Cafés, school canteens and beach kiosks sell shaved ice by the bowl. Their staff need an electric counter-top ice shaver that takes a whole block and turns it into shavings, from powder to ribbons. The server's hands are busy with bowl and syrup, so once started the machine must keep shaving unattended until the block is nearly gone. Texture is changed while it runs. Everything the ice rests on must come out for washing without tools.

The machine stands on a wet counter in a warm room, works in short bursts all day, and is carried to a store by one person at night. Melt water must not reach anything live. It plugs into an ordinary NEMA 5-15 outlet.

We make small catering machines and expect to sell 3,000 of these a year. Large press dies can't be paid for at that volume, and one fitter builds each machine with hand tools.

| Need | Target or limit |
|---|---|
| Works cost | 220 dollars at most |
| Height | 1,000 mm at most |
| Depth and width, handles included, cord excluded | 470 x 370 mm at most |
| Mass | 18 kg at most |
| Ice block | round to 180 mm or square to 130 mm, 160 mm tall |
| Ice left over | 20 mm thick at most |
| Bowl | 180 mm across, 140 mm tall |
| Shaving thickness | 0 to 1 mm |
| Output | 250 g in 20 s at 0.3 mm, from a 130 mm square block |
| Hand force to raise or lower the ice press | 40 N at most |
| Ice press, let go at any height | holds 3 times its own weight |
| Supply | 110 V, 60 Hz, 400 W at most |
| Stability | stands on a 10° slope |

The designer's answer:

**What the block and the bowl fix**

A 130 mm square block sweeps a radius of 92 mm, so the cut must reach from the centre to beyond that. At 0.3 mm each turn removes 5.1 cm³. The 250 g portion is 273 cm³, or 54 turns, so 20 s asks for at least 162 rpm. I take 4 Nm for a steady cut and 8 Nm for a snag, both to be tested.

The bowl sets the height of the cutting plate. Its top lies at 252 mm, which leaves 174 mm between the tray's rim and the lowest thing under the plate.

**Turn the ice, not the knife**

A knife disc spinning under a still block would fling shavings sideways, and a hand couldn't reach its adjustment while it runs. So a spiked holder turns the block over one fixed blade, and the shavings fall through a slot.

The motor could sit in line above the spindle. But the raised spindle, with its cap, ends at 861 mm, and a 120 mm motor brings that to 981 mm, with 19 mm left for coupling, mounting and cover. I put the motor behind the spindle, 188 mm away, with a belt between them.

**A press that feeds itself**

I want about 145 N on the ice. The spindle and holder weigh about 12 N. Dead weight for the rest would be 13.6 kg, which breaks the mass limit. A second motor would work, but the cost aim rules it out.

Instead the spindle carries a coarse thread, 25 mm across with a 6.3 mm lead, and a 14-tooth pinion meshes with it from the side. With the motor off, the thread is a rack: one turn of the crank moves the spindle 88 mm. With the motor on, it is a worm that tries to turn the pinion. A brake resists, and the reaction drives the spindle down. The thread would feed 6.3 mm a turn and the ice yields only the shaving's thickness, so the brake slips all through the cut.

One spring of 440 N sets this brake: 440 N x 12 mm x 0.35 friction is 1.85 Nm. Over the pinion's 14 mm radius that gives 132 N, plus the weight. The same brake holds the raised press.

The crank's arms put the middle of each grip 131 mm from the shaft. If the brake's friction is 1.6 times the assumed value, cranking takes 24 N there, and an empty machine may tip at about 37 N on the upper grip. At 91 mm it would take 34 N against 39 N, which is too close.

The spindle is tempered 42CrMo4 and the pinion phosphor bronze, so the cheap piece wears. The pinion's 5° helix follows the thread.

**Driving a spindle that slides**

The motor gives 180 W at 1,720 rpm, or 1.0 Nm. A five-rib belt runs from a 24 mm pulley to a 192 mm one. At the belt's cord line that is 7.7:1, about 223 rpm and 7.7 Nm before losses. That covers a steady cut; a snag of 8 Nm is over the rating, and the motor must pull through it for a moment. The large pulley's rim is plain, because the belt wraps 234° of it; only the small one is grooved.

Two opposed bronze keys in the pulley's hub run in long keyways of the spindle. Their side forces cancel. Each Nm of cut makes about 100 N on the keys, and greased friction of 0.1 takes 10 N off the feed. That leaves 105 N in a steady cut and 65 N in a snag.

A 6007 ball bearing takes the belt's pull. A 56 mm bronze bush guides the spindle below, so hub and bush hold it over 134 to 166 mm. The weakest section in torsion is the 9.4 mm neck above the holder's thread: 49 MPa at 8 Nm.

One aluminium casting holds bearing, bush and cross shaft, so their distances come from machining a single piece. It bolts to a 3 mm galvanised chassis.

**A blade that moves while it cuts**

The 108 mm blade lies at 45° on a rocking carrier under the plate. A spring of 160 N, 37 mm behind the pivot, lifts the edge 38.5 mm before it with 154 N, and still with 131 N when the edge is fully up. A steady cut feeds with 105 N, or 183 N at 1.6 times the brake's friction, so setting the brake nut by a measured feed must still be worked out. A knob's screw pushes the other way and acts as the stop. The edge moves from 1 mm below the plate to 1.5 mm above.

The plate, blade and carrier lift out together after the knob is screwed out and two wing screws are loosened. Plate and carrier are cast stainless steel, since they stand in melt and carry posts, pegs and ribs that would otherwise be welded on.

**Melt on one side, mains on the other**

One plastic sheet, 3 mm thick, stands behind the chamber from floor to ceiling. Food-grade silicone seals it to the housing all round. The motor, capacitor and wiring lie behind or above it.

**What each process asks for**

The housing is two flame-retardant ABS shells with 3 mm walls, moulded and pulled sideways. Cast aluminium walls would weigh more than twice as much and need paint. Ledges and bosses run along the pull; the ledges' screw holes, the switch panel's and the cord's hole lie across it and are drilled afterwards. The top cover is pulled upward, so its vents stand upright.

Without large press dies, the chassis is laser-cut and bent, with its holes clear of the bends. Pulley, bearing carrier and ice holder are die-cast with draft and machined only where other pieces fit or run. Spindle, cross shaft and guide bush are turned from bar. The pinion is hobbed. Motor, belt, bearings, electrics and fasteners are standard.

**One fitter, one bench**

The drive is built complete on its chassis. The shells close empty round the back wall, which is then sealed through the front. The cutter goes in, and the holder stands on a packing above it. The drive is wired while held over the shells, lowered onto four clip nuts and screwed down from above, the front pair through windows in the large pulley. The spindle is screwed into the holder. Switch panel, crank, knob, top cover, feet and tray follow.

**Check against the brief**

- **Works cost:** not costed; pieces and labour must be priced against 220 dollars before release. One motor for turning and feeding, a plain large pulley and moulded shells serve it.
- **Size:** met. 890 mm high, about 425 mm deep with the knob, 329 mm wide with the crank.
- **Mass:** estimated at 15 kg, to be weighed. One person's lift by the hand recess in each side is to be tried.
- **Block:** met. The blade reaches 106 mm from the centre, and 186 mm is free between sill and raised spikes.
- **Left over:** met, 14 mm with the spikes fully sunk in.
- **Bowl:** met, 174 mm free on the way in.
- **Washing:** met; knob and wing screws turn by hand, and the plate lifts out.
- **Melt water:** the sheet, its seal, the gap round the spindle's guide in the ceiling and the air slots are to be tested with water.
- **Thickness:** met, 0 to 1.5 mm.
- **Output:** to be tested, unattended and down to the last of the block. At 223 rpm the sum gives 15 s.
- **Hand force:** met by calculation. 15 N at the middle of the grip, and 24 N if friction is 1.6 times the assumed value, before bush drag.
- **Holding:** met by calculation, 132 N against 36 N, three times the press's weight.
- **Supply:** about 300 W at 60 % motor efficiency; to be tested, as are restarting in the ice and the motor's heat in a warm day of bursts. The plug is NEMA 5-15P.
- **Slope:** estimated at 15°, to be tested.

Two dangers must go before release; until then, safety for the server is missed. The chamber has no door or interlock, so the turning ice is within reach. It needs a clear door across front and sides, with a switch that stops the motor. Still to be worked out are how the door opens clear of the crank, its catch, and a dry place and wiring for the switch. The crank turns at about 16 rpm while the machine shaves. It must uncouple from its shaft whenever the hand lets go. A hub pushed onto a dog against a spring could do this, but a push at one grip, 131 mm off the shaft, may tilt and jam a hub only 24 mm long. Its guide, dog and spring are still to be worked out. The model lacks both the door with its switch and the uncoupling crank. How soon the ice stops, and what pull tips the machine, are to be tested.

Some weak spots stay open. The new pinion touches the thread at a point and must bed in. The knob is stiff, an estimated 1.3 to 2.2 Nm, and the blade spring is highly stressed with the knob right in; servers must try the one, and the spring's maker confirm the life of the other. Belts must be within 4 mm of 762 mm, which their maker has still to promise. Spindle and holder need drying after use. The spindle then needs food-grade grease; the holder gets none, because it bites into the ice.

design.py (build123d, millimetres) builds the pieces and their assembly, and ends with product, the parts list, where each made piece names the folder of its shop programs. Part 1 of 2:

FILE: design.py
"""Block ice shaver. The spindle is the z axis, the opening faces -x, the crank is at +y."""
from functools import cache
from math import acos, atan2, cos, degrees, hypot, pi, radians, sin, tan

from build123d import *


# Housing. A row is one plan outline: z, front, nose length, nose fullness, half width, rear, tail length
WALL, DRAFT, LEAN, ROUND = 3, 0.5, 1.5, 0.71  # the left shell mirrors the right but for its holes and lugs
HALF, BASE_HALF, PLINTH_HALF, FRONT, BACK, WAIST_BACK, LOW_BACK, TOE_BACK = 132, 146, 149, -137, 259, 228, 234, 283
FOOT_Z, FLOOR_Z, DECK_Z, CEILING_Z, SEAM_Z, RIB = 3, 32, 253, 492, 605, 2
BASE = [(z, FRONT, 100, 5.5, half, rear, tail) for z, half, rear, tail in (
    (0, PLINTH_HALF, TOE_BACK, 25), (18, 148.7, TOE_BACK, 25), (34, 148, 281.5, 26), (50, 147, 275, 28), (66, 146.3, 264, 32),
    (82, BASE_HALF, 249.5, 37), (98, BASE_HALF, LOW_BACK, 42))]
SHOULDER = [(z, -half, half, ROUND, half, rear, 42) for z, half, rear in (
    (234, BASE_HALF, LOW_BACK), (243, 145, 233.5), (251, 141.5, 232), (258, 137, 230), (266, 133, 228.5), (275, HALF, WAIST_BACK))]
WAIST = [(z, -HALF, HALF, ROUND, HALF, rear, 42) for z, rear in (
    (275, WAIST_BACK), (315, 228.5), (355, 231.5), (390, 240), (420, 250), (448, 257.5), (472, BACK))]
HEAD = [(z, -nose, nose, ROUND, HALF, BACK, 42) for z, nose in (
    (472, 58), (488, 81), (503, 98), (521, 112.5), (546, 125), (575, 131), (612, HALF))]
# Openings, as seen from the side: x, z, corner radius
CHAMBER = [(-200, 268, 0), (-41, 268, 13), (-41, 331, 23), (15, 331, 15), (15, 491, 13), (-200, 491, 0)]
BAY = [(-165, 12, 0), (-135, 33.6, 4), (-124, 33.6, 0), (-122, 58, 14), (45, 133, 50), (-114, 232, 60), (-165, 233, 0)]
ARCH = [(-200, -9, 0), (-200, 4.2, 0), (-68, 4.2, 0), (-68, 12, 0), (229, 12, 0), (229, 4.2, 0), (320, 4.2, 0), (320, -9, 0)]
HANDLE_AT, HANDLE_SIZE, HANDLE_DEPTH = (131, 523.5), (97, 35), 24
NAME_FIELDS = [(144, 588, 46, 19), (144, 562.5, 46, 23)]
LOUVRE_X, LOUVRE_Z, LOUVRE_PITCH, LOUVRE_H, LOUVRE_DEPTH = 132, 490, 20.4, 11, 3
LOUVRE_ENDS = [212, 213, 213, 204, 196, 190, 185, 182, 181, 181]
SPRUE_AT, SPRUE_R, SPRUE_CUT_D, DIMPLE_R, DIMPLE_DEPTH = (75, 300), 4.5, 6.5, 8.5, 1.2  # the stub of the sprue stands in a dimple
BACK_WALL_X, GROOVE_H, GROOVE_PLAY, GROOVE_STEP, DAM_H, DRAIN_X = 128, 8, 0.3, 238, 9, 145
BEAD_W, BEAD_UNDER_TRAY, DECK_COVE = 3, 0.8, 7  # how far the sealant laps onto the back wall
BACK_WALL_FOOT = FLOOR_Z + RIB / 2 + (BASE_HALF - WALL - 0.5) * tan(radians(DRAFT))  # its corners stand on the floor, which falls toward the seam
NOSE_SCREW = (-134, 243)
BACK_SCREWS = [(TOE_BACK - 5.5, 17), (WAIST_BACK - 5.5, 295), (BACK - 5.5, 575)]
LAPS = [(FRONT + 2.3, 17, 16), (LOW_BACK - 2.3, 195, 60), (BACK - 2.3, 520, 70)]  # x, z, length of the lips across the seam
CEILING_LAPS, LAP_DEPTH = [(-72, -24), (24, 122)], 2.5  # from x to x
FEET = [(x, y) for x in (-102, 264) for y in (-124, 124)]
GLAND = Pos(LOW_BACK - 0.5, 28, 135) * Rot(0, 0, 1.3) * Rot(0, 90, 0)  # square to the left shell's back
BREAKER_AT, WIRE_FORK, WIRE_FORK_Y = (165, 190), (160, 283), 111
LEDGE_W, LEDGE_FLAT, LEDGE_HOLE_D, CLIP_T, CRANK_SLOT = 21, 9, 5.5, 0.6, 14
INLETS = [(165, 48 + 12 * k) for k in range(10)]  # slots for the motor's air, low in the left shell
PANEL_TILT, PANEL_SIZE, PANEL_T, SWITCH_SIZE = 40, (47, 29.5), 2.5, (30, 11)  # the standard cut-out of a 30 x 11 rocker switch
PANEL = Plane((-100.5, 0, 514), x_dir=(0, -1, 0), z_dir=(-cos(radians(PANEL_TILT)), 0, -sin(radians(PANEL_TILT))))
PANEL_SCREWS = [(u, v) for u in (-31, 31) for v in (-11, 11)]

# Top cover. A row is: rise over the seam, inset of nose and sides, inset of the rear, tail length
CROWN = [(-3, 0, 0, 42), (14, 1, 0.5, 41), (30, 5, 1, 38), (44, 13, 2, 33), (55, 24, 4, 28), (64, 39, 8, 23), (70, 57, 14, 19), (73.5, 75, 20, 16), (75.5, 93, 26, 14), (76.2, 110, 32, 12)]
CROWN_FALL = 1.6
VENT_X, VENT_PITCH, VENTS, VENT_W, VENT_Y = 92, 20, 7, 6, (12, 68)
WELL_R, WELL_Z, WELL_TOP, LUG_T, LUG_PLAY = 44, 674, 685, 3, 0.3
COVER_SCREWS = [(88, y) for y in (-112, 112)]  # at 0.5 Nm
COVER_WASHER_T, COVER_SPRING_T = 1, 1.6  # ISO 7092 and DIN 7980, M5: the spring washer follows the plastic's creep
CONE_R, CONE_STEP, CONE_TIP, CONE_WALL, HEIGHT = 40, (774, 31.5, 29), 22.5, 2.5, 890
TRAY_R, TRAY_BOWL_R, TRAY_Z, TRAY_H, TRAY_WALL = 127.5, 115, 10.9, 25, 2

# Drive
CHASSIS_Z, CHASSIS_T, CHASSIS_X, CHASSIS_HALF, CHASSIS_FLANGE = 529, 3, (-60, 236), 98, 16
CHASSIS_TOP = CHASSIS_Z + CHASSIS_T
CHASSIS_SCREWS = [(x, way * y) for x, y in ((-48, 62), (203, 82)) for way in (-1, 1)]  # into clip nuts, at 1.5 Nm; the front ones lie under windows of the large pulley
WASHER_T, WASHER6_T = 1.2, 1.6  # ISO 7093 and DIN 6796, M5; ISO 7089 and DIN 7980, M6
LEDGE_Z = CHASSIS_Z - CLIP_T
CARRIER_BOLTS = [(x, y) for x in (-27, 35) for y in (-49, 49)]
MOTOR_X, MOTOR_R, MOTOR_SHAFT_D, MOTOR_FLANGE_T, MOTOR_TRAVEL, MOTOR_SLOT_W = 188, 53, 12, 3, (-2.5, 5), 6.6  # the slots' ends keep the motor off the back wall and the shells' top boss
MOTOR_BOLTS = [(x, y) for x in (-24, 24) for y in (-63, 63)]
MOTOR_TABS = [(-30, y, -76) for y in (-18, -6, 6, 18)]
CAPACITOR_AT, EARTH_AT, BOSS_HOLE_D = (80, -40), (100, 55), 44
CAPACITOR_TABS = [(23, y, -13) for y in (22, 38)]  # 6.3 x 0.8, with room for insulated receptacles before the motor
BEARING_D, BEARING_OD, BEARING_W, BEARING_Z = 35, 62, 14, 591  # ball bearing 6007: tight on the pulley, a sliding fit (H7) in the carrier
SEAT_D, SPIN = BEARING_OD + 0.02, 135  # SPIN: where the first key stands
BEARING_SCREWS = [(36 * cos(radians(a)), 36 * sin(radians(a))) for a in (SPIN - 90, SPIN + 90)]  # their washers clamp the outer ring
CARRIER_HALF, CARRIER_WIDE, CARRIER_X, CARRIER_FLOOR, CHEEK_Y, SPOT_D = 37, 58, (-37, 47), 4, 39, 33
BUSH_OD, BUSH_L, BUSH_FLANGE, BUSH_FLANGE_D, BUSH_Z, BUSH_FIT, GREASE_GROOVE = 31, 56, 3, 37, 479, 0.07, (34, 40)
PULLEY_R, PULLEY_RIM_R, PULLEY_WEB, HUB_D, HUB_TOP, JOURNAL_END, BELT_Z, WINDOW_DRAFT = 96, 98.5, 3, 36, 645, 6, 616, 8
SMALL_R, SMALL_Z, SMALL_L, SMALL_SCREW_Z = 12, 594, 32, 7
BELT_RIBS, BELT_PITCH, BELT_RIB_H, BELT_BACK, GROOVE_DEPTH, GROOVE_TIP = 5, 2.34, 2, 1.6, 2.3, 0.4  # section PJ
# Two opposed bronze keys balance each other, and reach into the spindle's core; greased, they drag with 10 N for each Nm
KEY_W, KEY_H, KEY_L, KEY_Z, KEY_OUT, KEYWAY_START = 5, 7, 25, 631, 14.8, 98
KEYWAY_W, KEYWAY_FLOOR, KEYWAY_EASE = KEY_W + 0.1, KEY_OUT - KEY_H - 0.2, 11.7  # its edges are chamfered from KEYWAY_EASE outward

# Spindle and holder. Thread, keys, bush and pinion run in food-grade grease; the holder's ring catches what drips
SPINDLE_D, SPINDLE_Z, SPINDLE_L, STUD_D, STUD_PITCH, STUD_L, PLAY = 25, 321, 344, 12, 1.75, 20, 0.1
MODULE, TEETH, PRESSURE, HELIX, SHIFT, BACKLASH = 2, 14, 20, 5, 0.3, 0.2  # the pinion's helix is the thread's lead angle, both right-handed; it is bronze, the wearing part, and beds in on the steel thread
LEAD, PITCH_R = pi * MODULE / cos(radians(HELIX)), MODULE * TEETH / 2 / cos(radians(HELIX))
DATUM_R, ROOT_R, TIP_R = 11, 9, PITCH_R + (SHIFT + 0.8) * MODULE  # stub teeth, for broad crests and a thick core
ROOT_W = LEAD / 2 + BACKLASH - 2 * (DATUM_R - ROOT_R) * tan(radians(PRESSURE))
LEAD_IN, LEAD_IN_ANGLE = 0.6, 30  # on the flanks that the keyways break, from crest to root, so that the pinion's tooth climbs a ramp
CAP_D, CAP_BORE, CAP_SKIRT, CAP_WALL = 31, 25.2, 12, 3
HOLDER_R, HOLDER_Z, HOLDER_T, HOLDER_WALL, HOLDER_HUB_R, HOLDER_BORE_L, RING_R, RING_H = 63, 274, 15, 3.5, 11, 23, 34, 7
HOLDER_DRILL_D, HOLDER_DRILL_L = 10.2, 29
SPIKE_D, SPIKE_OUT, SPIKE_IN, SPIKE_POINT, SPIKE_COLLAR = 3, 10, 8, 4, (2.5, 1.2)
SPIKES = [(r * cos(radians(a)), r * sin(radians(a))) for r, first, step in ((53, 25, 45), (25, 25, 90)) for a in range(first, 360, step)]
LIFT = (HUB_TOP - (SPINDLE_Z + SPINDLE_L - CAP_SKIRT), BUSH_Z - HOLDER_Z - HOLDER_T)

# Feed
SHAFT_X, SHAFT_Z, SHAFT_D, SHAFT_PLAY, SHAFT_FLAT, CRANK_TILT = DATUM_R + PITCH_R + SHIFT * MODULE, 565, 12, 0.04, 4.5, 10
GROOVE_Z = (SHAFT_Z - SPINDLE_Z - PITCH_R * radians(CRANK_TILT) + LEAD * SPIN / 360) % LEAD  # at the first keyway; a groove faces the pinion's tooth
CRANK_Y, CRANK_HUB_D, CRANK_HUB_L, CRANK_R, ARM_D, GRIP_R, GRIP_L, GRIP_END = 168, 36, 24, 148, 10, 9.2, 34, 3
ARM_THREAD = 10.5  # screwed in to its thread's end, an arm stops short of the hub's bore
ARM_START = CRANK_HUB_D / 2 - ARM_THREAD
CRANK_BOLT_D, CRANK_BOLT_L, CRANK_NUT_SEAT = 8, 20, 16  # the bolt bears on the shaft's flat; its jam nut sits on a flat of the hub
SHAFT_ENDS, SHAFT_STEP, SHAFT_STUD_D, SHAFT_PITCH, SHAFT_THREAD = (-94, CRANK_Y + CRANK_HUB_L / 2), -68, 8, 1.25, 23
SHAFT_FLATS = ((-CHEEK_Y - 0.5, SHAFT_STEP), (CRANK_Y - CRANK_HUB_L / 2 + 2, SHAFT_ENDS[1]))
SHAFT_BUSH_D, SHAFT_BUSH_L, THRUST_D, THRUST_W = 16, 12, 26, 9  # sintered bushes ISO 2795, thrust ball bearing 51101; zinc takes 0.01 of the shaft's play
PINION_W, PINION_HUB_D, PINION_HUB_L, PIN_D, PIN_Y = 16, 22, 12, 4, 14
COLLAR_D, COLLAR_L, COLLAR_Y = 22, 12, CHEEK_Y + THRUST_W
COLLAR_PIN_Y = COLLAR_Y + COLLAR_L / 2
BRAKE_D, BRAKE_T, BRAKE_L, BRAKE_HUB_D, BRAKE_PLATE_T = 32, 4, 20, 19.6, 2
BRAKE_LAND, BRAKE_PLAY = (3, 6), 0.15  # the shaft's flat drives the sleeve on a straight land, where the flange backs it
BRAKE_PINS, BRAKE_PIN_D, BRAKE_PIN_L, BRAKE_PIN_IN = [(-12, 0), (12, 0)], 3, 8, 6.5
# 440 N on the one friction face: it slips at about 1.85 Nm, which is 145 N of feed with the spindle's weight, and 15 N at a grip
BRAKE_SPRING = {"wire": 4, "outer": 28, "active_coils": 3, "free_length": 39, "fitted_length": 32}
BRAKE = Pos(SHAFT_X, -CHEEK_Y, SHAFT_Z) * Rot(90, 0, 0)
CRANK = Pos(SHAFT_X, 0, SHAFT_Z) * Rot(-90, 0, 0) * Rot(0, 0, -CRANK_TILT)

# Cutter
PLATE_R, PLATE_Z, PLATE_T, PLATE_RIB, SLOT_X, SLOT_Y, NOTCH_AT = 120, 252, 4, 4, (-108, 4), (-4, 6), (-87, 77)
PLATE_SEAT_R, PLATE_STOCK, PLATE_RING_R, PLATE_RING_H = 120.5, 0.6, 112.5, 7
BLADE_L, BLADE_W, BLADE_T, BLADE_BEVEL, BLADE_BED, BLADE_EDGE = 108, 36, 2, 30, 45, (-1.5, 0.5)
BLADE_BOLTS = [(x, 26) for x in (-34, 34)]
BLADE = Pos(sum(SLOT_X) / 2, *BLADE_EDGE) * Rot(-BLADE_BED, 0, 0)
ROCKER_L, ROCKER_T, ARM_X, ARM_W, ARM_T, ARM_END, PIVOT, PIVOT_D, POST_W = 86, 7, -54, 32, 5, 68, (37, -19.5), 6, 7  # the pivot lies so low that its drill and reamer pass under the plate's ring
CREST = (BLADE * Pos(0, 18, BLADE_T + ROCKER_T)).position  # the blade carrier's highest edge
BLADE_SWING, PIVOT_L, PIVOT_THREAD, FORK = (-2.3, 1.5), 40, 5, ARM_W + 0.6  # the edge goes from 1 under the plate's top to 1.5 over it
# 160 N, about as far behind the pivot as the edge is before it: the feed can't press the edge down, and the cut draws it against the knob
BLADE_SPRING = {"wire": 2.2, "outer": 16, "active_coils": 3, "free_length": 21.7, "fitted_length": 15.5}
SPRING_AT, SPRING_PEG, ARM_TOP = (ARM_X, 74), (5, 5.6, 3), -PLATE_T - BLADE_SPRING["fitted_length"]
STEM_D, STEM_TIP_R, STEM_PITCH, STEM_L, STEM_THREAD, STEM_SWING, STEM_RISE, STEM_POST = 8, 3, 1.25, 96, (8, 29.5), 60, 15, (14, 26)
STEM = Pos(-63, 63, ARM_TOP - ARM_T - STEM_TIP_R) * Rot(0, 0, 180 - STEM_SWING) * Rot(0, 90 + STEM_RISE, 0)  # z runs out from the ball tip's centre
KNOB_R, KNOB_T, KNOB_HUB, KNOB_LOBES, KNOB_GRIP = 29, 17, 8, 8, 21
LOCK_Y, LOCK_DROP, DISC_D, DISC_T, DISC_OFFSET, FINS = 98, 16, 34, 2, 8, (-66, -6, 6, 66)
PLATE = Pos(0, 0, PLATE_Z)

UP, DOWN = (Align.CENTER, Align.CENTER, Align.MIN), (Align.CENTER, Align.CENTER, Align.MAX)


def profile(points):
    """A face with corners (u, v) or (u, v, radius)."""
    with BuildSketch() as sketch:
        with BuildLine():
            Polyline([p[:2] for p in points], close=True)
        make_face()
        for u, v, radius in (p for p in points if len(p) > 2 and p[2]):
            fillet(sketch.vertices().sort_by_distance((u, v, 0))[0], radius)
    face = sketch.face()
    return face if face.normal_at().Z > 0 else -face


def turned(points):
    """The solid of revolution about z of corners (r, z) or (r, z, radius)."""
    return Solid.revolve(Plane.XZ * profile(points), 360, Axis.Z)


def outline(z, front, nose, full, half, rear, tail):
    """The housing's plan at height z; nose and tail lean in from the seam for draft."""
    edges = []
    for y in (-half, half):
        edges += [Edge.make_bezier((front, 0, z), (front + LEAN, y, z), (front + nose, y, z), weights=[1, full, 1]),
                  Edge.make_line((front + nose, y, z), (rear - tail, y, z)),
                  Edge.make_bezier((rear - tail, y, z), (rear - LEAN, y, z), (rear, 0, z), weights=[1, 1.5, 1])]
    return Wire(edges)


@cache
def skin(wall):
    """The whole housing as a solid, one wall inside its outer face."""
    def plans(rows):
        for k, row in enumerate(rows):
            a, b = (rows[k - 1], rows[k + 1]) if 0 < k < len(rows) - 1 else (row, (row[0] + 1, *row[1:]))
            front, half, rear = (wall * hypot(1, (b[i] - a[i]) / (b[0] - a[0])) for i in (1, 4, 5))
            yield outline(row[0], row[1] + front, row[2] - front, row[3], row[4] - half, row[5] - rear, row[6] - rear)
    storeys = [Solid.make_loft(list(plans(rows))) for rows in (BASE, [BASE[-1], SHOULDER[0]], SHOULDER, WAIST, HEAD)]
    return storeys[0].fuse(*storeys[1:])


def side(depth):
    """A sketch plane in the right shell, so far from the seam; it faces outward."""
    return Plane.XZ.offset(depth)


def ledge(x, y, top, depth):
    """A channel from the side wall, its roof flat on both sides round the screw at (x, y)."""
    start = abs(y) - LEDGE_FLAT
    with BuildPart() as channel:
        with BuildSketch(side(start)), Locations((x, top - depth / 2)):
            Rectangle(LEDGE_W, depth)
        extrude(amount=HALF - start, taper=-DRAFT)
        with BuildSketch(side(start)), Locations((x, top - WALL - depth / 2)):
            Rectangle(LEDGE_W - 2 * RIB, depth)
        extrude(amount=HALF - start, taper=DRAFT, mode=Mode.SUBTRACT)
        with Locations((x, -start, top)):
            Box(2 * LEDGE_W, 4 * LEDGE_FLAT, 2, align=UP, mode=Mode.SUBTRACT)
            with Locations((0, 0, -WALL)):
                Box(LEDGE_W - 2 * RIB - 1, 4 * LEDGE_FLAT, 2, align=DOWN, mode=Mode.SUBTRACT)
    return channel.part


@cache
def shell_outside():
    """The right shell, solid, with all that is sunk into its outer face."""
    with BuildPart() as body:
        add(skin(0))
        split(bisect_by=Plane.XZ)
        with BuildSketch(side(HALF - HANDLE_DEPTH)), Locations(HANDLE_AT):
            SlotOverall(HANDLE_SIZE[0] - 5, HANDLE_SIZE[1] - 5)
        extrude(amount=HANDLE_DEPTH + 1, taper=-6, mode=Mode.SUBTRACT)
        with BuildSketch(side(HALF - LOUVRE_DEPTH)):
            for k, end in enumerate(LOUVRE_ENDS):
                with Locations(((LOUVRE_X + end) / 2, LOUVRE_Z - k * LOUVRE_PITCH)):
                    RectangleRounded(end - LOUVRE_X - 2, LOUVRE_H - 2, 1)
        extrude(amount=LOUVRE_DEPTH + 1, taper=-18, mode=Mode.SUBTRACT)
        with BuildSketch(side(HALF - 1)):
            for x, z, w, h in NAME_FIELDS:
                with Locations((x, z)):
                    RectangleRounded(w, h, 2)
        extrude(amount=2, mode=Mode.SUBTRACT)
        with Locations(side(HALF - DIMPLE_DEPTH)), Locations(SPRUE_AT):
            Cone(DIMPLE_R, DIMPLE_R + 0.7, 2, align=UP, mode=Mode.SUBTRACT)
            Cone(SPRUE_R, SPRUE_R - 0.2, DIMPLE_DEPTH, align=UP)
        # Pockets for the screws and nuts that join the shells
        with BuildSketch(side(WALL)):
            with Locations(NOSE_SCREW):
                RegularPolygon(3.6, 6, major_radius=False)
            with Locations([(x + 5, z) for x, z in BACK_SCREWS]):
                Rectangle(19, 7.2)
        extrude(amount=PLINTH_HALF, taper=-DRAFT, mode=Mode.SUBTRACT)
        with BuildSketch(side(WALL + 4)), Locations(NOSE_SCREW):
            Circle(5)
        extrude(amount=100, taper=-DRAFT, mode=Mode.SUBTRACT)
        with Locations(PANEL):
            Box(140, 90, 30, align=UP, mode=Mode.SUBTRACT)
    return body.part

def shell_room():
    """The hollow of the right shell, between its ribs."""
    gap = RIB / 2
    with BuildPart() as room:
        with BuildSketch(Plane.XZ):
            with Locations((50, 300)):
                Rectangle(600, 640)
            for z, end in ((FLOOR_Z, 400), (DECK_Z, BACK_WALL_X - 1.7), (CEILING_Z + gap, BACK_WALL_X + WALL)):
                with Locations(((end - 300) / 2, z)):
                    Rectangle(end + 300, RIB, mode=Mode.SUBTRACT)
            # A dam behind the back wall's foot, a drip lip before its head
            with Locations((BACK_WALL_X + WALL + 2.3, FLOOR_Z + DAM_H / 2), (BACK_WALL_X - 2.1, CEILING_Z + gap - DAM_H / 2)):
                Rectangle(1.2, DAM_H, mode=Mode.SUBTRACT)
        extrude(amount=PLINTH_HALF, taper=DRAFT)
        # Holes for tray, drain, plate and spindle guide
        for x, z, radius in ((0, FLOOR_Z, TRAY_BOWL_R + 1), (DRAIN_X, FLOOR_Z, 4), (0, DECK_Z, PLATE_SEAT_R), (0, CEILING_Z + gap, BOSS_HOLE_D / 2)):
            with Locations((x, 0, z)):
                Cylinder(radius, 8)
        with Locations((0, 0, TRAY_Z + TRAY_H - TRAY_WALL)):
            Cylinder(TRAY_R + 0.5, 5, align=UP)
        # The wall follows each recess on the inside
        with BuildSketch(side(HALF - HANDLE_DEPTH - WALL)), Locations(HANDLE_AT):
            SlotOverall(*HANDLE_SIZE)
        extrude(amount=HANDLE_DEPTH + WALL, taper=-6, mode=Mode.SUBTRACT)
        with BuildSketch(side(HALF - LOUVRE_DEPTH - WALL)):
            for k, end in enumerate(LOUVRE_ENDS):
                with Locations(((LOUVRE_X + end) / 2 + 1, LOUVRE_Z - k * LOUVRE_PITCH)):
                    Rectangle(end - LOUVRE_X, LOUVRE_H + 2)
        extrude(amount=LOUVRE_DEPTH + 2, taper=-18, mode=Mode.SUBTRACT)
        with BuildSketch(Plane.XZ):
            with Locations(NOSE_SCREW):
                Circle(7.5)
            with Locations([(x + 5, z) for x, z in BACK_SCREWS]):
                Rectangle(24, 12.4)
            with Locations(Pos(PANEL.origin.X, PANEL.origin.Z) * Rot(0, 0, PANEL_TILT) * Pos(WALL - 15, 0)):
                Rectangle(30, 90)
        extrude(amount=PLINTH_HALF, taper=-DRAFT, mode=Mode.SUBTRACT)
        with BuildSketch(side(PANEL_SCREWS[-1][0] - 4)):
            with Locations(Pos(PANEL.origin.X, PANEL.origin.Z) * Rot(0, 0, PANEL_TILT)), Locations([(5, v) for u, v in PANEL_SCREWS if u > 0]), GridLocations(1, 4, 1, 2):
                Rectangle(7, 2.1)  # the panel's screws cut in between two ribs
        extrude(amount=60, taper=-DRAFT, mode=Mode.SUBTRACT)
        with Locations(side(HALF - WALL - DIMPLE_DEPTH)), Locations(SPRUE_AT):
            Cone(DIMPLE_R + 1, DIMPLE_R + 5, 2, align=UP, mode=Mode.SUBTRACT)
        # Groove for the back wall, pads for the feet, fins under the plate, ledges for chassis and cover
        for half, low, high in ((BASE_HALF, FLOOR_Z, GROOVE_STEP + 1), (HALF, GROOVE_STEP, CEILING_Z + gap)):
            with BuildSketch(side(half - WALL - GROOVE_H)), Locations((BACK_WALL_X + WALL / 2, (low + high) / 2)), GridLocations(WALL + 2 * GROOVE_PLAY + RIB, 1, 2, 1):
                Rectangle(RIB, high - low)
            extrude(amount=PLINTH_HALF - half + WALL + GROOVE_H, taper=-DRAFT, mode=Mode.SUBTRACT)
        with BuildSketch(side(FEET[-1][1] - 12)), Locations([(x - 5 * (-1) ** (x > 0), FOOT_Z + 1) for x, y in FEET if y > 0]):
            Rectangle(54, 4)
        extrude(amount=40, taper=-DRAFT, mode=Mode.SUBTRACT)
        seats = [(*p, LEDGE_Z, LEDGE_Z - CEILING_Z - gap) for p in CHASSIS_SCREWS] + [(*p, SEAM_Z - CLIP_T, 17) for p in COVER_SCREWS]
        add([plate_fins(), *[ledge(*seat) for seat in seats if seat[1] < 0]], mode=Mode.SUBTRACT)
        add(skin(WALL), mode=Mode.INTERSECT)
    return room.part


def across(opening):
    """An opening right across the right shell."""
    return Solid.extrude_taper(Plane.XZ * profile(opening), (0, -PLINTH_HALF - 1, 0), DRAFT)


def shell_openings():
    with BuildPart() as openings:
        add([across(CHAMBER), across(BAY), across(ARCH), seam_cut(1)])
        with BuildSketch(Plane.XZ), Locations(NOSE_SCREW, *BACK_SCREWS):
            Circle(2.25)
        extrude(amount=WALL + 1)
        with BuildSketch(side(HALF - HANDLE_DEPTH - WALL - 1)), Locations((HANDLE_AT[0] - 2, HANDLE_AT[1] + 9)):
            SlotOverall(62, 7)  # air inlet
        extrude(amount=WALL + 2)
        with Locations(PANEL):
            Box(SWITCH_SIZE[0] + 6, SWITCH_SIZE[1] + 3, 10)
            with Locations([p for p in PANEL_SCREWS if p[0] > 0]):
                Cylinder(1.15, 20)
    return openings.part


@cache
def half_shell():
    with BuildPart() as shell:
        add(shell_outside())
        add(shell_room(), mode=Mode.SUBTRACT)
        add(shell_openings(), mode=Mode.SUBTRACT)
    return shell.part


def plate_fins():
    """Upright fins under the deck: the plate rests on them, and its locking discs reach under them."""
    bottom = PLATE_Z - LOCK_DROP
    with BuildPart() as fins:
        with BuildSketch(side(90)), Locations([(x, (bottom + DECK_Z) / 2) for x in FINS]):
            Rectangle(2.2, DECK_Z - bottom)
        extrude(amount=BASE_HALF - 90, taper=-DRAFT)
        add(turned([(0, bottom - 5), (PLATE_R + 5, bottom - 5), (PLATE_R + 5, bottom), (PLATE_R - 5.5, bottom), (PLATE_R - 5.5, PLATE_Z - PLATE_T),
                    (PLATE_SEAT_R, PLATE_Z - PLATE_T), (PLATE_SEAT_R, DECK_Z + 5), (0, DECK_Z + 5)]), mode=Mode.SUBTRACT)
    return fins.part


def seam_cut(way):
    """All above (1) or below (-1) the top cover's seam, which rises with the shells' draft."""
    rise = 200 * tan(radians(DRAFT))
    ridge = profile([(-200, SEAM_Z + rise), (0, SEAM_Z), (200, SEAM_Z + rise), (200, SEAM_Z + 250 * way), (-200, SEAM_Z + 250 * way)])
    return Solid.extrude(Plane.YZ.offset(-200) * ridge, (550, 0, 0))


def laps(play):
    """The right shell's lips across the seam, in the outer wall and along the ceiling, or with play their room in the left shell."""
    with BuildPart() as lips:
        for x, z, length in LAPS:
            with Locations((x + play / 2, 0, z)):
                Box(1.4 + 3 * play, 2 * LAP_DEPTH + play, length + 2 * play)
        for start, end in CEILING_LAPS:
            with Locations(((start + end) / 2, 0, CEILING_Z + RIB / 2 - play / 3)):
                Box(end - start + 2 * play, LAP_DEPTH + 2 * play, RIB / 2 + 2 * play, rotation=(0, 0, 180 * bool(play)), align=(Align.CENTER, Align.MIN, Align.MIN))
    return lips.part


def ledge_holes(way):
    """Where the ledges of the right (-1) or left (1) shell are drilled from above."""
    return [(x, y, z) for places, z in ((CHASSIS_SCREWS, LEDGE_Z), (COVER_SCREWS, SEAM_Z - CLIP_T)) for x, y in places if y * way > 0]


def drillings(way):
    """The holes in the ledges, and the drill's point that cuts off the sprue."""
    with BuildPart() as holes:
        with Locations(ledge_holes(way)):
            Cylinder(LEDGE_HOLE_D / 2, 3 * WALL)
        with Locations(Pos(SPRUE_AT[0], way * HALF, SPRUE_AT[1]) * Rot(90 * way, 0, 0)):
            Cone(SPRUE_CUT_D / 2, 0, SPRUE_CUT_D / 2 / tan(radians(59)), align=UP)
    return holes.part


def make_right_shell(drilled=True):
    with BuildPart() as shell:
        add(half_shell())
        add(laps(0))
        if drilled:
            add(drillings(-1), mode=Mode.SUBTRACT)
    return shell.part


def make_left_shell(drilled=True):
    with BuildPart() as cuts:
        add(laps(0.15))
        with BuildSketch(side(HALF - 2 * WALL)), Locations((SHAFT_X, SEAM_Z)):  # the cross shaft drops into this slot
            SlotCenterToCenter(2 * (SEAM_Z - SHAFT_Z), CRANK_SLOT, rotation=90)
        extrude(amount=3 * WALL)
        with BuildSketch(side(BASE_HALF - 2 * WALL)):
            with Locations(INLETS):
                SlotOverall(48, 6)
            with Locations(BREAKER_AT):
                Circle(5.1)
        extrude(amount=4 * WALL)
    with BuildPart() as mirrored:
        add(half_shell())
        add(cuts.part, mode=Mode.SUBTRACT)
        with BuildSketch(side(NOTCH_AT[1] - 1)), Locations((NOTCH_AT[0], DECK_Z - 1.5)):  # the lug that keeps the plate from turning
            Rectangle(5, 4.5)
        extrude(amount=27, taper=-DRAFT)
        with BuildSketch(side(WIRE_FORK_Y)), Locations(WIRE_FORK), GridLocations(RIB + 3, 1, 2, 1):  # the fork that holds the cord's cores
            Rectangle(RIB, 8)
        extrude(amount=HALF - WIRE_FORK_Y - 2, taper=-DRAFT)
    with BuildPart() as shell:
        add(mirrored.part.mirror(Plane.XZ))
        if drilled:
            add(drillings(1), mode=Mode.SUBTRACT)
            with Locations(GLAND):
                Cylinder(8.1, 3 * WALL, mode=Mode.SUBTRACT)
    return shell.part


def back_wall_plan():
    """One sheet parts the wet side from the motor; its head follows the ceiling's draft, its straight foot leaves a bed for the sealant."""
    low, high, rise = BASE_HALF - WALL - 0.5, HALF - WALL - 0.5, tan(radians(DRAFT))
    head = CEILING_Z - 0.4
    edge = [(low, BACK_WALL_FOOT), (low, GROOVE_STEP), (high, DECK_Z + 10), (high, head - high * rise)]
    return Sketch() + profile([*edge, (0, head), *[(-y, z) for y, z in reversed(edge)]])


def make_back_wall():
    with BuildPart() as wall:
        extrude(back_wall_plan(), amount=WALL)
    return wall.part


def make_back_wall_seal():
    """One bead of sealant: all round the back wall's wet face, into its grooves, under its foot, and above and below the deck."""
    low, high = (half - WALL - GROOVE_H for half in (BASE_HALF, HALF))
    floor, step = FLOOR_Z + RIB / 2, GROOVE_STEP - BEAD_W
    edge = [(low - BEAD_W, floor + BEAD_W), (low - BEAD_W, step), (high - BEAD_W, step), (high - BEAD_W, CEILING_Z - DAM_H - BEAD_W)]
    with BuildPart() as seal:
        with BuildSketch(Plane.YZ.offset(BACK_WALL_X)):
            add(back_wall_plan())
        extrude(amount=-RIB)
        with BuildSketch(Plane.YZ.offset(BACK_WALL_X - RIB)), Locations((0, BACK_WALL_FOOT - RIB / 2)):
            Rectangle(2 * low, RIB)
        extrude(amount=RIB + WALL)
        with BuildSketch(Plane.YZ.offset(BACK_WALL_X)):
            add(profile([(0, floor + BEAD_UNDER_TRAY), *edge, *[(-y, z) for y, z in reversed(edge)]]))
        extrude(amount=-BEAD_W, taper=-45, mode=Mode.SUBTRACT)
        with BuildSketch(Plane.XZ), Locations((BACK_WALL_X, DECK_Z)):
            Polygon((0, -DECK_COVE), (0, DECK_COVE), (-DECK_COVE, 0), align=None)
        extrude(amount=high, both=True)
        add([half_shell(), half_shell().mirror(Plane.XZ)], mode=Mode.SUBTRACT)
    return seal.part


@cache
def crown(wall):
    """The top cover as a solid, one wall inside its outer face; it falls toward the rear."""
    plans = []
    for k, (rise, inset, back, tail) in enumerate(CROWN):
        a, b = CROWN[max(k - 1, 0)], CROWN[min(k + 1, len(CROWN) - 1)]
        slope = atan2(b[1] - a[1], b[0] - a[0])
        half, z = HALF - inset - wall * cos(slope), SEAM_Z + rise - wall * sin(slope)
        plan = outline(0, -half, half, ROUND, half, BACK - back - wall * cos(slope), tail - wall * cos(slope))
        plans.append(Pos(0, 0, z) * Rot(0, CROWN_FALL * max(rise, 0) / CROWN[-1][0], 0) * plan)
    return Solid.make_loft(plans)


def sectors(inner, outer, z0, z1, start, span):
    """Three ring sectors of the bayonet."""
    face = Plane.XZ * profile([(inner, z0), (outer, z0), (outer, z1), (inner, z1)])
    return [Rot(0, 0, start + a) * Solid.revolve(face, span, Axis.Z) for a in (0, 120, 240)]


def mound():
    """The rise of the cover round the spindle cover's well."""
    return turned([(0, 668), (84, 668), (WELL_R + 6, WELL_TOP, 16), (0, WELL_TOP)])


@cache
def cover_outside():
    with BuildPart() as body:
        add(crown(0))
        add(mound())
        with BuildPart(mode=Mode.SUBTRACT):
            add(turned([(0, WELL_Z), (WELL_R - 0.3, WELL_Z), (WELL_R, WELL_TOP + 1), (0, WELL_TOP + 1)]))
            add(sectors(CONE_R + 0.5, WELL_R + 1, WELL_Z - 1, WELL_Z + LUG_T + 2.5, -14, 24), mode=Mode.SUBTRACT)
            with Locations((0, 0, WELL_Z)), PolarLocations(WELL_R + 0.1, 3, 13):  # the lugs snap past these pips
                Cylinder(1.2, LUG_T, align=UP, mode=Mode.SUBTRACT)
        with Locations([(x, y, SEAM_Z + WALL) for x, y in COVER_SCREWS]):
            Cone(5, 6, 80, align=UP, mode=Mode.SUBTRACT)
    return body.part


def cover_room():
    with BuildPart() as room:
        add([crown(WALL), Pos(0, 0, -WALL) * mound()])
        add(turned([(0, WELL_Z - WALL), (WELL_R + 2.3, WELL_Z - WALL), (WELL_R + 2.8, WELL_TOP), (0, WELL_TOP)]), mode=Mode.SUBTRACT)
        add(seam_cut(-1))
        with Locations([(x, y, SEAM_Z) for x, y in COVER_SCREWS]):
            Cone(7.3, 8.3, 80, align=UP, mode=Mode.SUBTRACT)
            Cylinder(2.75, 8)
        with Locations((0, 0, WELL_Z)):
            Cylinder(CAP_D / 2 + 3, 8)  # too narrow for a finger beside the spindle
        add(sectors(CONE_R + 0.3, WELL_R - 0.1, WELL_Z - WALL - 1, WELL_Z + LUG_T + LUG_PLAY, -10, 21))
        with BuildSketch(Plane.XY.offset(660)):
            with Locations([(VENT_X + k * VENT_PITCH, way * sum(VENT_Y) / 2) for k in range(VENTS) for way in (-1, 1)]):
                SlotOverall(VENT_Y[1] - VENT_Y[0] + 1, VENT_W + 1, rotation=90)
        extrude(amount=30, taper=2)
    return room.part


def make_top_cover():
    with BuildPart() as cover:
        add(cover_outside())
        add(cover_room(), mode=Mode.SUBTRACT)
        with BuildSketch(Plane.XY.offset(SEAM_Z + 2)), Locations((SHAFT_X, HALF - WALL / 2 - 0.1)):  # this tongue shuts the cross shaft's slot
            Rectangle(CRANK_SLOT - 0.4, WALL - 0.5)
        extrude(amount=SHAFT_Z + CRANK_SLOT / 2 - SEAM_Z - 2, taper=DRAFT)
    return cover.part


def make_spindle_cover():
    (step, below, above), w, top = CONE_STEP, CONE_WALL, HEIGHT - WELL_Z
    step -= WELL_Z
    with BuildPart() as cone:
        add(turned([(CONE_R, 0), (below, step, 1), (above, step + 1), (CONE_TIP - 1.3, top, CONE_TIP - 2), (0, top), (0, top - w),
                    (CONE_TIP - 1.3 - w, top - w, CONE_TIP - 2 - w), (above - w + 0.1, step - 0.5), (below - w + 0.2, step - 2.2), (CONE_R - w, 0)]))
        add(sectors(CONE_R - 1, WELL_R - 0.8, 0, LUG_T, -9.8, 18))
    return cone.part


def make_drip_tray():
    r, w, h = TRAY_BOWL_R, TRAY_WALL, TRAY_H
    with BuildPart() as tray:
        add(turned([(0, 0), (r - 7, 0, 8), (r - 0.5, h - w, 1), (TRAY_R, h - w), (TRAY_R - 0.2, h), (r - w, h, 3), (r - 7 - 0.75 * w, w, 8 - w), (0, w)]))
        with BuildSketch(Plane.XY.offset(w)):
            Circle(96)
            Circle(94.5, mode=Mode.SUBTRACT)
            Rectangle(190, 1.5)
            Rectangle(1.5, 190)
        extrude(amount=1.5)
    return tray.part


def make_switch_panel():
    # Flat, on a flat seat
    with BuildPart() as panel:
        with BuildSketch():
            Ellipse(*PANEL_SIZE)
        extrude(amount=PANEL_T)
        fillet(panel.faces().sort_by(Axis.Z)[-1].edges(), 1.5)
        Box(*SWITCH_SIZE, 10, mode=Mode.SUBTRACT)
        with Locations(PANEL_SCREWS):
            Cylinder(1.6, 10, mode=Mode.SUBTRACT)
    return panel.part


def chassis_plan(half):
    """The chassis in the flat, so far to each side."""
    with BuildSketch() as plan:
        with Locations((sum(CHASSIS_X) / 2, 0)):
            Rectangle(CHASSIS_X[1] - CHASSIS_X[0], 2 * half)
        with Locations((MOTOR_X + 50, 0)):
            SlotCenterToCenter(100, 2 * MOTOR_R + 6, mode=Mode.SUBTRACT)
        for places, d in (([(0, 0)], BOSS_HOLE_D), (CARRIER_BOLTS, 6.6), (CHASSIS_SCREWS, 6), ([CAPACITOR_AT, EARTH_AT], 4.5)):
            with Locations(places):
                Circle(d / 2, mode=Mode.SUBTRACT)
        with Locations([(MOTOR_X + sum(MOTOR_TRAVEL) / 2 + x, y) for x, y in MOTOR_BOLTS]):
            Rectangle(MOTOR_TRAVEL[1] - MOTOR_TRAVEL[0] + MOTOR_SLOT_W, MOTOR_SLOT_W, mode=Mode.SUBTRACT)  # belt tension; square ends for the bolts' square necks
    return plan.sketch


def make_chassis():
    t, y, h = CHASSIS_T, CHASSIS_HALF, CHASSIS_FLANGE
    with BuildPart() as chassis:
        extrude(chassis_plan(y - 2 * t), amount=t)
        with BuildSketch(Plane.YZ.offset(CHASSIS_X[0])):
            add(profile([(y - 3 * t, 0), (y, 0, 2 * t), (y, h), (y - t, h), (y - t, t, t), (y - 3 * t, t)]))
            mirror(about=Plane.YZ)
        extrude(amount=CHASSIS_X[1] - CHASSIS_X[0])
    return chassis.part


def carrier_window():
    """The room for the pinion, open to the rear."""
    height = BEARING_Z - CHASSIS_TOP - 2 * CARRIER_FLOOR
    with BuildPart() as window:
        with BuildSketch(Plane.YZ.offset(CARRIER_X[1])), Locations((0, CARRIER_FLOOR + height / 2 + 0.2)):
            RectangleRounded(2 * CARRIER_HALF - 11, height - 0.2, 4)
        extrude(amount=CARRIER_X[0] + 5 - CARRIER_X[1], taper=1.2)
    return window.part


def make_bearing_carrier(cast=False):
    deck, foot = BEARING_Z - CHASSIS_TOP, BUSH_Z + BUSH_FLANGE - CHASSIS_TOP
    top, seat, guide = deck + BEARING_W, SEAT_D / 2, BUSH_OD / 2
    with BuildPart() as carrier:
        with BuildSketch(), Locations((sum(CARRIER_X) / 2, 0)):
            RectangleRounded(CARRIER_X[1] - CARRIER_X[0], 2 * CARRIER_WIDE, 8)
        extrude(amount=CARRIER_FLOOR, taper=3)
        with BuildSketch(), Locations((sum(CARRIER_X) / 2, 0)):
            RectangleRounded(CARRIER_X[1] - CARRIER_X[0] - 1, 2 * CARRIER_HALF, 4)
        extrude(amount=deck, taper=0.8)
        with BuildSketch(), Locations((SHAFT_X, 0)):
            RectangleRounded(SPOT_D + 3, 2 * CHEEK_Y + 2, 2)  # pads round the cross shaft's bushes
        extrude(amount=deck - 6, taper=0.8)
        add(turned([(0, foot), (guide + 3.5, foot), (guide + 4.5, 0), (seat + 4.5, 0), (seat + 4.5, 2), (0, 2)]))
        with Locations((0, 0, deck)):
            Cone(seat + 4.4, seat + 4, BEARING_W, align=UP)
            with Locations(BEARING_SCREWS):
                Cone(5.9, 5.5, BEARING_W, align=UP)
        add(carrier_window(), mode=Mode.SUBTRACT)
        bore = [(guide - 0.3, foot), (guide - 1.5, 8), (0, 8)] if cast else [(guide, foot), (guide, 8), (0, 8)]
        add(turned([(0, foot), *bore]), mode=Mode.SUBTRACT)
        pocket = [(seat - 0.9, deck), (seat - 0.3, top)] if cast else [(seat, deck), (seat, top)]
        add(turned([(0, deck - 8), (seat - 3.6, deck - 8), (seat - 3, deck), *pocket, (0, top)]), mode=Mode.SUBTRACT)
        with Locations(CARRIER_BOLTS):
            Cone(3.3, 3.6, CARRIER_FLOOR, align=UP, mode=Mode.SUBTRACT)
        with Locations([(x, y, top) for x, y in BEARING_SCREWS]):
            if cast:
                Cone(1.5, 1.9, BEARING_W - 3, align=DOWN, mode=Mode.SUBTRACT)
            else:
                Cylinder(2.5, BEARING_W - 3, align=DOWN, mode=Mode.SUBTRACT)
                Cylinder(2.1, BEARING_W - 1, align=DOWN, mode=Mode.SUBTRACT)
        if not cast:
            with Locations(Pos(0, 0, -CHASSIS_TOP) * BRAKE):
                Cylinder(SHAFT_BUSH_D / 2, 5 * CHEEK_Y, mode=Mode.SUBTRACT)
                with Locations((0, 0, 2), (0, 0, -2 * CHEEK_Y - 2)):
                    Cylinder(SPOT_D / 2, 4, mode=Mode.SUBTRACT)
                with Locations(BRAKE_PINS):
                    Cylinder(BRAKE_PIN_D / 2, BRAKE_PIN_IN, align=DOWN, mode=Mode.SUBTRACT)
    return carrier.part

def make_guide_bush():
    bore, r, f, (low, high) = SPINDLE_D / 2, (BUSH_OD + BUSH_FIT) / 2, BUSH_FLANGE, GREASE_GROOVE
    with BuildPart() as bush:
        add(turned([(bore, 0), (BUSH_FLANGE_D / 2, 0), (BUSH_FLANGE_D / 2, f), (r, f), (r, BUSH_L - 1), (r - 0.4, BUSH_L), (bore, BUSH_L),
                    (bore, high), (bore + 1, high), (bore + 1, low), (bore, low)]))
    return bush.part


def make_large_pulley(cast=False):
    """Its origin is the bearing's underside."""
    mid, top, bore, journal, hub = BELT_Z - BEARING_Z, HUB_TOP - BEARING_Z, SPINDLE_D / 2, BEARING_D / 2 + 0.005, HUB_D / 2
    r, rim, web, shoulder = PULLEY_R, PULLEY_RIM_R, PULLEY_WEB / 2, journal + 2
    if cast:
        lower = [(journal + 0.3, -JOURNAL_END), (journal + 0.7, BEARING_W - 0.4), (shoulder, BEARING_W - 0.4)]
        outer = [(rim + 0.3, mid - 8), (rim + 0.6, mid), (rim + 0.3, mid + 8)]
        upper = [(hub + 0.55, mid + 6), (hub + 0.25, top), (bore - 0.25, top), (bore - 0.7, mid + 3)]
    else:
        lower = [(journal - 0.5, -JOURNAL_END), (journal, 1 - JOURNAL_END), (journal, -1.6), (journal - 1, -1.6), (journal - 1, 0), (journal, 0), (journal, BEARING_W), (shoulder, BEARING_W)]
        outer = [(rim, mid - 8), (rim, mid - 6.5), (r, mid - 6.5), (r, mid + 6.5), (rim, mid + 6.5), (rim, mid + 8)]
        upper = [(hub + 0.55, mid + 6), (hub, mid + 6), (hub, top), (bore, top), (bore, mid + 3)]
    with BuildPart() as pulley:
        add(turned([*lower, (shoulder + 0.2, mid - web, 1.5), (r - 4, mid - web, 2), (r - 3.5, mid - 8), *outer, (r - 3.5, mid + 8), (r - 4, mid + web, 2), (hub + 0.7, mid + web, 1.5),
                    *upper, (bore + 1.2, mid + 3), (bore + 1.9, -JOURNAL_END)]))
        with BuildSketch(Plane.XY.offset(mid)) as windows, PolarLocations(59, 4):
            Ellipse(30, 33)
        for way in (-1, 1):
            extrude(windows.sketch, amount=way * 3, taper=-WINDOW_DRAFT, mode=Mode.SUBTRACT)
        if not cast:
            Box(2 * KEY_OUT, KEY_W, 200, mode=Mode.SUBTRACT)  # both keyways, broached
            with Locations((0, 0, KEY_Z - BEARING_Z)):
                Cylinder(1.7, HUB_D + 2, rotation=(0, 90, 0), mode=Mode.SUBTRACT)
    return pulley.part


def make_drive_key():
    with BuildPart() as key:
        Box(KEY_H, KEY_W, KEY_L)
        Cylinder(1.5, KEY_H, rotation=(0, 90, 0), mode=Mode.SUBTRACT)
    return key.part


def belt_ribs():
    return [(k - (BELT_RIBS - 1) / 2) * BELT_PITCH for k in range(BELT_RIBS)]


def make_small_pulley():
    mouth = GROOVE_TIP / 2 + GROOVE_DEPTH * tan(radians(20))
    grooves = [(r, BELT_Z - SMALL_Z + z + dz) for z in belt_ribs()
               for r, dz in ((SMALL_R, -mouth), (SMALL_R - GROOVE_DEPTH, -GROOVE_TIP / 2), (SMALL_R - GROOVE_DEPTH, GROOVE_TIP / 2), (SMALL_R, mouth))]
    with BuildPart() as pulley:
        add(turned([(MOTOR_SHAFT_D / 2, 0), (SMALL_R, 0), *grooves, (SMALL_R, SMALL_L - 0.5), (SMALL_R - 0.5, SMALL_L), (MOTOR_SHAFT_D / 2, SMALL_L)]))
        with Locations((0, 0, SMALL_SCREW_Z)):
            Cylinder(2.5, SMALL_R + 1, rotation=(0, 90, 0), align=UP, mode=Mode.SUBTRACT)
    return pulley.part


def keyway_grooves(angle):
    """The heights at which the thread's groove crosses the keyway at that angle."""
    heights = (GROOVE_Z + (k + angle / 360) * LEAD for k in range(int(SPINDLE_L / LEAD)))
    return [z for z in heights if KEYWAY_START + KEYWAY_W / 2 < z < SPINDLE_L - LEAD / 2]


def lead_in(x, wall, flank):
    """The ends (y, z) of the lead-in at x, on a keyway's wall and on the groove's flank (each -1 or 1); z counts from the groove."""
    def corner(y, depth):
        half = ROOT_W / 2 + (hypot(x, y) - ROOT_R) * tan(radians(PRESSURE))
        return wall * y, LEAD * atan2(wall * y, x) / (2 * pi) + flank * (half + depth)
    return Vector(corner(KEYWAY_W / 2, LEAD_IN * tan(radians(LEAD_IN_ANGLE)))), Vector(corner(KEYWAY_W / 2 + LEAD_IN, 0))


def lead_in_cut():
    """What the four lead-ins take away where one groove crosses a keyway."""
    with BuildPart() as cut:
        for x in (ROOT_R - 0.3, SPINDLE_D / 2):
            edges = [lead_in(x, wall, flank)[::wall * flank] for wall, flank in ((1, -1), (1, 1), (-1, 1), (-1, -1))]
            with BuildSketch(Plane.YZ.offset(x)):
                Polygon([point for a, b in edges for point in (b + (b - a) / 4, a + (a - b) / 4)], align=None)
        loft(ruled=True)
    return cut.part


def make_spindle():
    """Its origin is the shoulder that the holder screws against. The thread is a worm of the pinion's module."""
    r, stud = (SPINDLE_D - PLAY) / 2, STUD_D / 2
    with BuildPart() as spindle:
        add(turned([(0, -STUD_L), (stud - 1.2, -STUD_L), (stud, 1.2 - STUD_L), (stud, -4), (stud - 1.3, -4), (stud - 1.3, 0), (ROOT_R + 1, 0), (r, 2),
                    (r, SPINDLE_L - 2), (ROOT_R + 1, SPINDLE_L), (3, SPINDLE_L), (3, SPINDLE_L - 14), (2.5, SPINDLE_L - 14), (2.5, SPINDLE_L - 18), (0, SPINDLE_L - 19.5)]))
        mouth = ROOT_W / 2 + (r + 0.5 - ROOT_R) * tan(radians(PRESSURE))
        groove = Plane.XZ * profile([(ROOT_R, -ROOT_W / 2), (r + 0.5, -mouth), (r + 0.5, mouth), (ROOT_R, ROOT_W / 2)])
        turn = Solid.sweep(groove, Wire([Edge.make_helix(LEAD, LEAD, ROOT_R)]), is_frenet=True)
        add([Pos(0, 0, GROOVE_Z + k * LEAD) * turn for k in range(-2, int(SPINDLE_L / LEAD) + 2)], mode=Mode.SUBTRACT)
        with BuildPart(mode=Mode.SUBTRACT):
            for floor, flare in ((KEYWAY_FLOOR, 0), (KEYWAY_EASE, 45)):
                with BuildSketch(Plane.YZ.offset(floor)), Locations((0, KEYWAY_START + SPINDLE_L / 2)):
                    SlotOverall(SPINDLE_L, KEYWAY_W, rotation=90)
                extrude(amount=r + 0.5 - floor, taper=-flare)
            mirror(about=Plane.YZ)
        cut = lead_in_cut()
        add([Rot(0, 0, angle) * Pos(0, 0, z) * cut for angle in (0, 180) for z in keyway_grooves(angle)], mode=Mode.SUBTRACT)
    return spindle.part


def make_spindle_cap():
    r, bore, w = CAP_D / 2, CAP_BORE / 2, CAP_WALL
    with BuildPart() as cap:
        add(turned([(3.3, 0), (bore, 0), (bore, -CAP_SKIRT), (r, -CAP_SKIRT), (r, w - 1), (r - 1, w), (3.3, w)]))
    return cap.part


def make_ice_holder(cast=False):
    """Its tapped hole is blind, which keeps the melt from the spindle's stud."""
    r, t, w, hub, top = HOLDER_R, HOLDER_T, HOLDER_WALL, HOLDER_HUB_R, SPINDLE_Z - HOLDER_Z
    drill, end, floor = HOLDER_DRILL_D / 2, top - HOLDER_BORE_L, top - HOLDER_DRILL_L
    if cast:
        hole = [(4.85, top), (4.2, floor + 3), (0, floor + 0.5)]
    else:
        hole = [(STUD_D / 2, top), (STUD_D / 2, end), (drill, end), (drill, floor + drill / tan(radians(59))), (0, floor)]
    with BuildPart() as holder:
        add(turned([(hub - w, t - w), (r - w - 0.6, t - w, 1.5), (r - w, 0), (r, 0), (r - 0.4, t, 1), (RING_R + 0.2, t, 0.8), (RING_R, t + RING_H, 1), (RING_R - 2.8, t + RING_H, 1),
                    (RING_R - 3.3, t, 1), (hub + 0.3, t, 1.5), (hub - 0.3, top), *hole, (0, floor - 3), (hub - w - 1, floor - 3, 1)]))
        with Locations(SPIKES):
            Cone(3.5, 4, t - w, align=UP)
            if not cast:
                Cylinder(SPIKE_D / 2, SPIKE_IN + 1.5, align=UP, mode=Mode.SUBTRACT)
    return holder.part


def spike_shank():
    """From the collar, which takes the press and seats on the holder, to the lead-in of the knurled end."""
    r, (collar, t) = SPIKE_D / 2 + 0.01, SPIKE_COLLAR
    return [(r, -t), (collar, -t), (collar, 0), (r, 0), (r, SPIKE_IN - 0.8), (r - 0.25, SPIKE_IN), (0, SPIKE_IN)]


def make_spike():
    shank = spike_shank()
    with BuildPart() as spike:
        add(turned([(0, -SPIKE_OUT), (0.2, -SPIKE_OUT), (shank[0][0], SPIKE_POINT - SPIKE_OUT), *shank]))
    return spike.part


def make_cross_shaft():
    r, stud, (start, end) = (SHAFT_D - SHAFT_PLAY) / 2, SHAFT_STUD_D / 2, SHAFT_ENDS
    with BuildPart() as shaft:
        add(turned([(0, start), (stud - 1, start), (stud, start + 1), (stud, SHAFT_STEP), (r - 1, SHAFT_STEP), (r, SHAFT_STEP + 1), (r, end - 1), (r - 1, end), (0, end)]))
        for a, b in SHAFT_FLATS:
            with Locations((0, -SHAFT_FLAT - 2, (a + b) / 2)):
                Box(SHAFT_D, 4, abs(b - a), mode=Mode.SUBTRACT)
        with Locations((0, 0, PIN_Y), (0, 0, COLLAR_PIN_Y)):
            Cylinder(PIN_D / 2, 20, rotation=(0, 90, 0), mode=Mode.SUBTRACT)
    return shaft.part


def make_pinion():
    base, root = PITCH_R * cos(radians(PRESSURE)), PITCH_R + (SHIFT - 1.25) * MODULE
    thickness = LEAD / 2 + 2 * SHIFT * MODULE * tan(radians(PRESSURE)) - BACKLASH
    twist, face, hub = degrees(PINION_W * tan(radians(HELIX)) / PITCH_R), PINION_W / 2, PINION_HUB_D / 2

    def flank(r, way):
        involute = lambda radius: tan(acos(min(base / radius, 1))) - acos(min(base / radius, 1))
        a = thickness / (2 * PITCH_R) + involute(PITCH_R) - involute(r)
        return r * cos(a), way * r * sin(a)

    with BuildSketch() as tooth:
        with BuildLine():
            for way in (-1, 1):
                Spline([flank(base + (TIP_R - base) * k / 4, way) for k in range(5)])
                Line(flank(root - 0.2, way), flank(base, way))
            ThreePointArc(flank(TIP_R, -1), (TIP_R, 0), flank(TIP_R, 1))
            Line(flank(root - 0.2, -1), flank(root - 0.2, 1))
        make_face()
    with BuildSketch(Plane.XY.offset(-face)) as wheel:
        Circle(root)
        with PolarLocations(0, TEETH, -twist / 2):
            add(tooth.sketch)
    with BuildPart() as pinion:
        add(Solid.extrude_linear_with_rotation(wheel.sketch.face(), (0, 0, 0), (0, 0, PINION_W), twist))
        add(turned([(0, 0), (root - 0.2, 0), (root - 0.2, face), (hub, face, 0.8), (hub, face + PINION_HUB_L), (0, face + PINION_HUB_L)]))
        Cylinder(SHAFT_D / 2, 50, mode=Mode.SUBTRACT)
        with Locations((0, 0, PIN_Y)):
            Cylinder(PIN_D / 2, 30, rotation=(0, 90, 0), mode=Mode.SUBTRACT)
    return pinion.part


def brake_plate_plan():
    with BuildSketch() as plan:
        Circle(BRAKE_D / 2)
        Circle(SHAFT_D / 2 + 0.5, mode=Mode.SUBTRACT)
        with Locations(BRAKE_PINS):
            Circle(BRAKE_PIN_D / 2, mode=Mode.SUBTRACT)
    return plan.sketch


def make_brake_plate():
    """The brake's standing face, a wearing part that two spring pins fix to the carrier."""
    with BuildPart() as plate:
        extrude(brake_plate_plan(), amount=BRAKE_PLATE_T)
    return plate.part


def make_brake_sleeve():
    low, high = BRAKE_LAND
    with BuildPart() as sleeve:
        Cone(BRAKE_D / 2, BRAKE_D / 2 - 0.1, BRAKE_T, align=UP)
        Cone(BRAKE_HUB_D / 2, BRAKE_HUB_D / 2 - 0.35, BRAKE_L, align=UP)
        for start, end, draft in ((low, 0, DRAFT), (low, high, 0), (high, BRAKE_L, DRAFT)):
            with BuildSketch(Plane.XY.offset(start)):
                Circle(SHAFT_D / 2 + BRAKE_PLAY)
                with Locations((0, -SHAFT_FLAT - BRAKE_PLAY - 2)):
                    Rectangle(SHAFT_D, 4, mode=Mode.SUBTRACT)
            extrude(amount=end - start, taper=-draft, mode=Mode.SUBTRACT)
    return sleeve.part


def make_spring(sizes):
    return ring(sizes["outer"] - 2 * sizes["wire"], sizes["outer"], sizes["fitted_length"])


def make_crank_hub():
    r, z = CRANK_HUB_D / 2, CRANK_HUB_L / 2
    with BuildPart() as hub:
        add(turned([(SHAFT_D / 2, -z), (r - 1, -z), (r, 1 - z), (r, z - 1), (r - 1, z), (SHAFT_D / 2, z)]))
        Cylinder(ARM_D / 2, CRANK_HUB_D + 2, rotation=(0, 90, 0), mode=Mode.SUBTRACT)
        Cylinder(CRANK_BOLT_D / 2, r + 1, rotation=(90, 0, 0), align=UP, mode=Mode.SUBTRACT)
        split(bisect_by=Plane.XZ.offset(CRANK_NUT_SEAT), keep=Keep.BOTTOM)
    return hub.part


def make_crank_arm():
    r, length = ARM_D / 2, CRANK_R - GRIP_END - ARM_START
    with BuildPart() as arm:
        add(turned([(0, 0), (r - 1, 0), (r, 1), (r, length - 1), (r - 1, length), (0, length)]))
    return arm.part


def make_crank_grip():
    """Its origin is the floor of its bore."""
    bore, mouth = ARM_D / 2 - 0.15, GRIP_END - GRIP_L
    with BuildPart() as grip:
        add(turned([(0, 0), (bore, 0), (bore, mouth), (7.5, mouth), (GRIP_R - 0.2, -10, 60), (GRIP_R, GRIP_END, 1.5), (0, GRIP_END)]))
    return grip.part
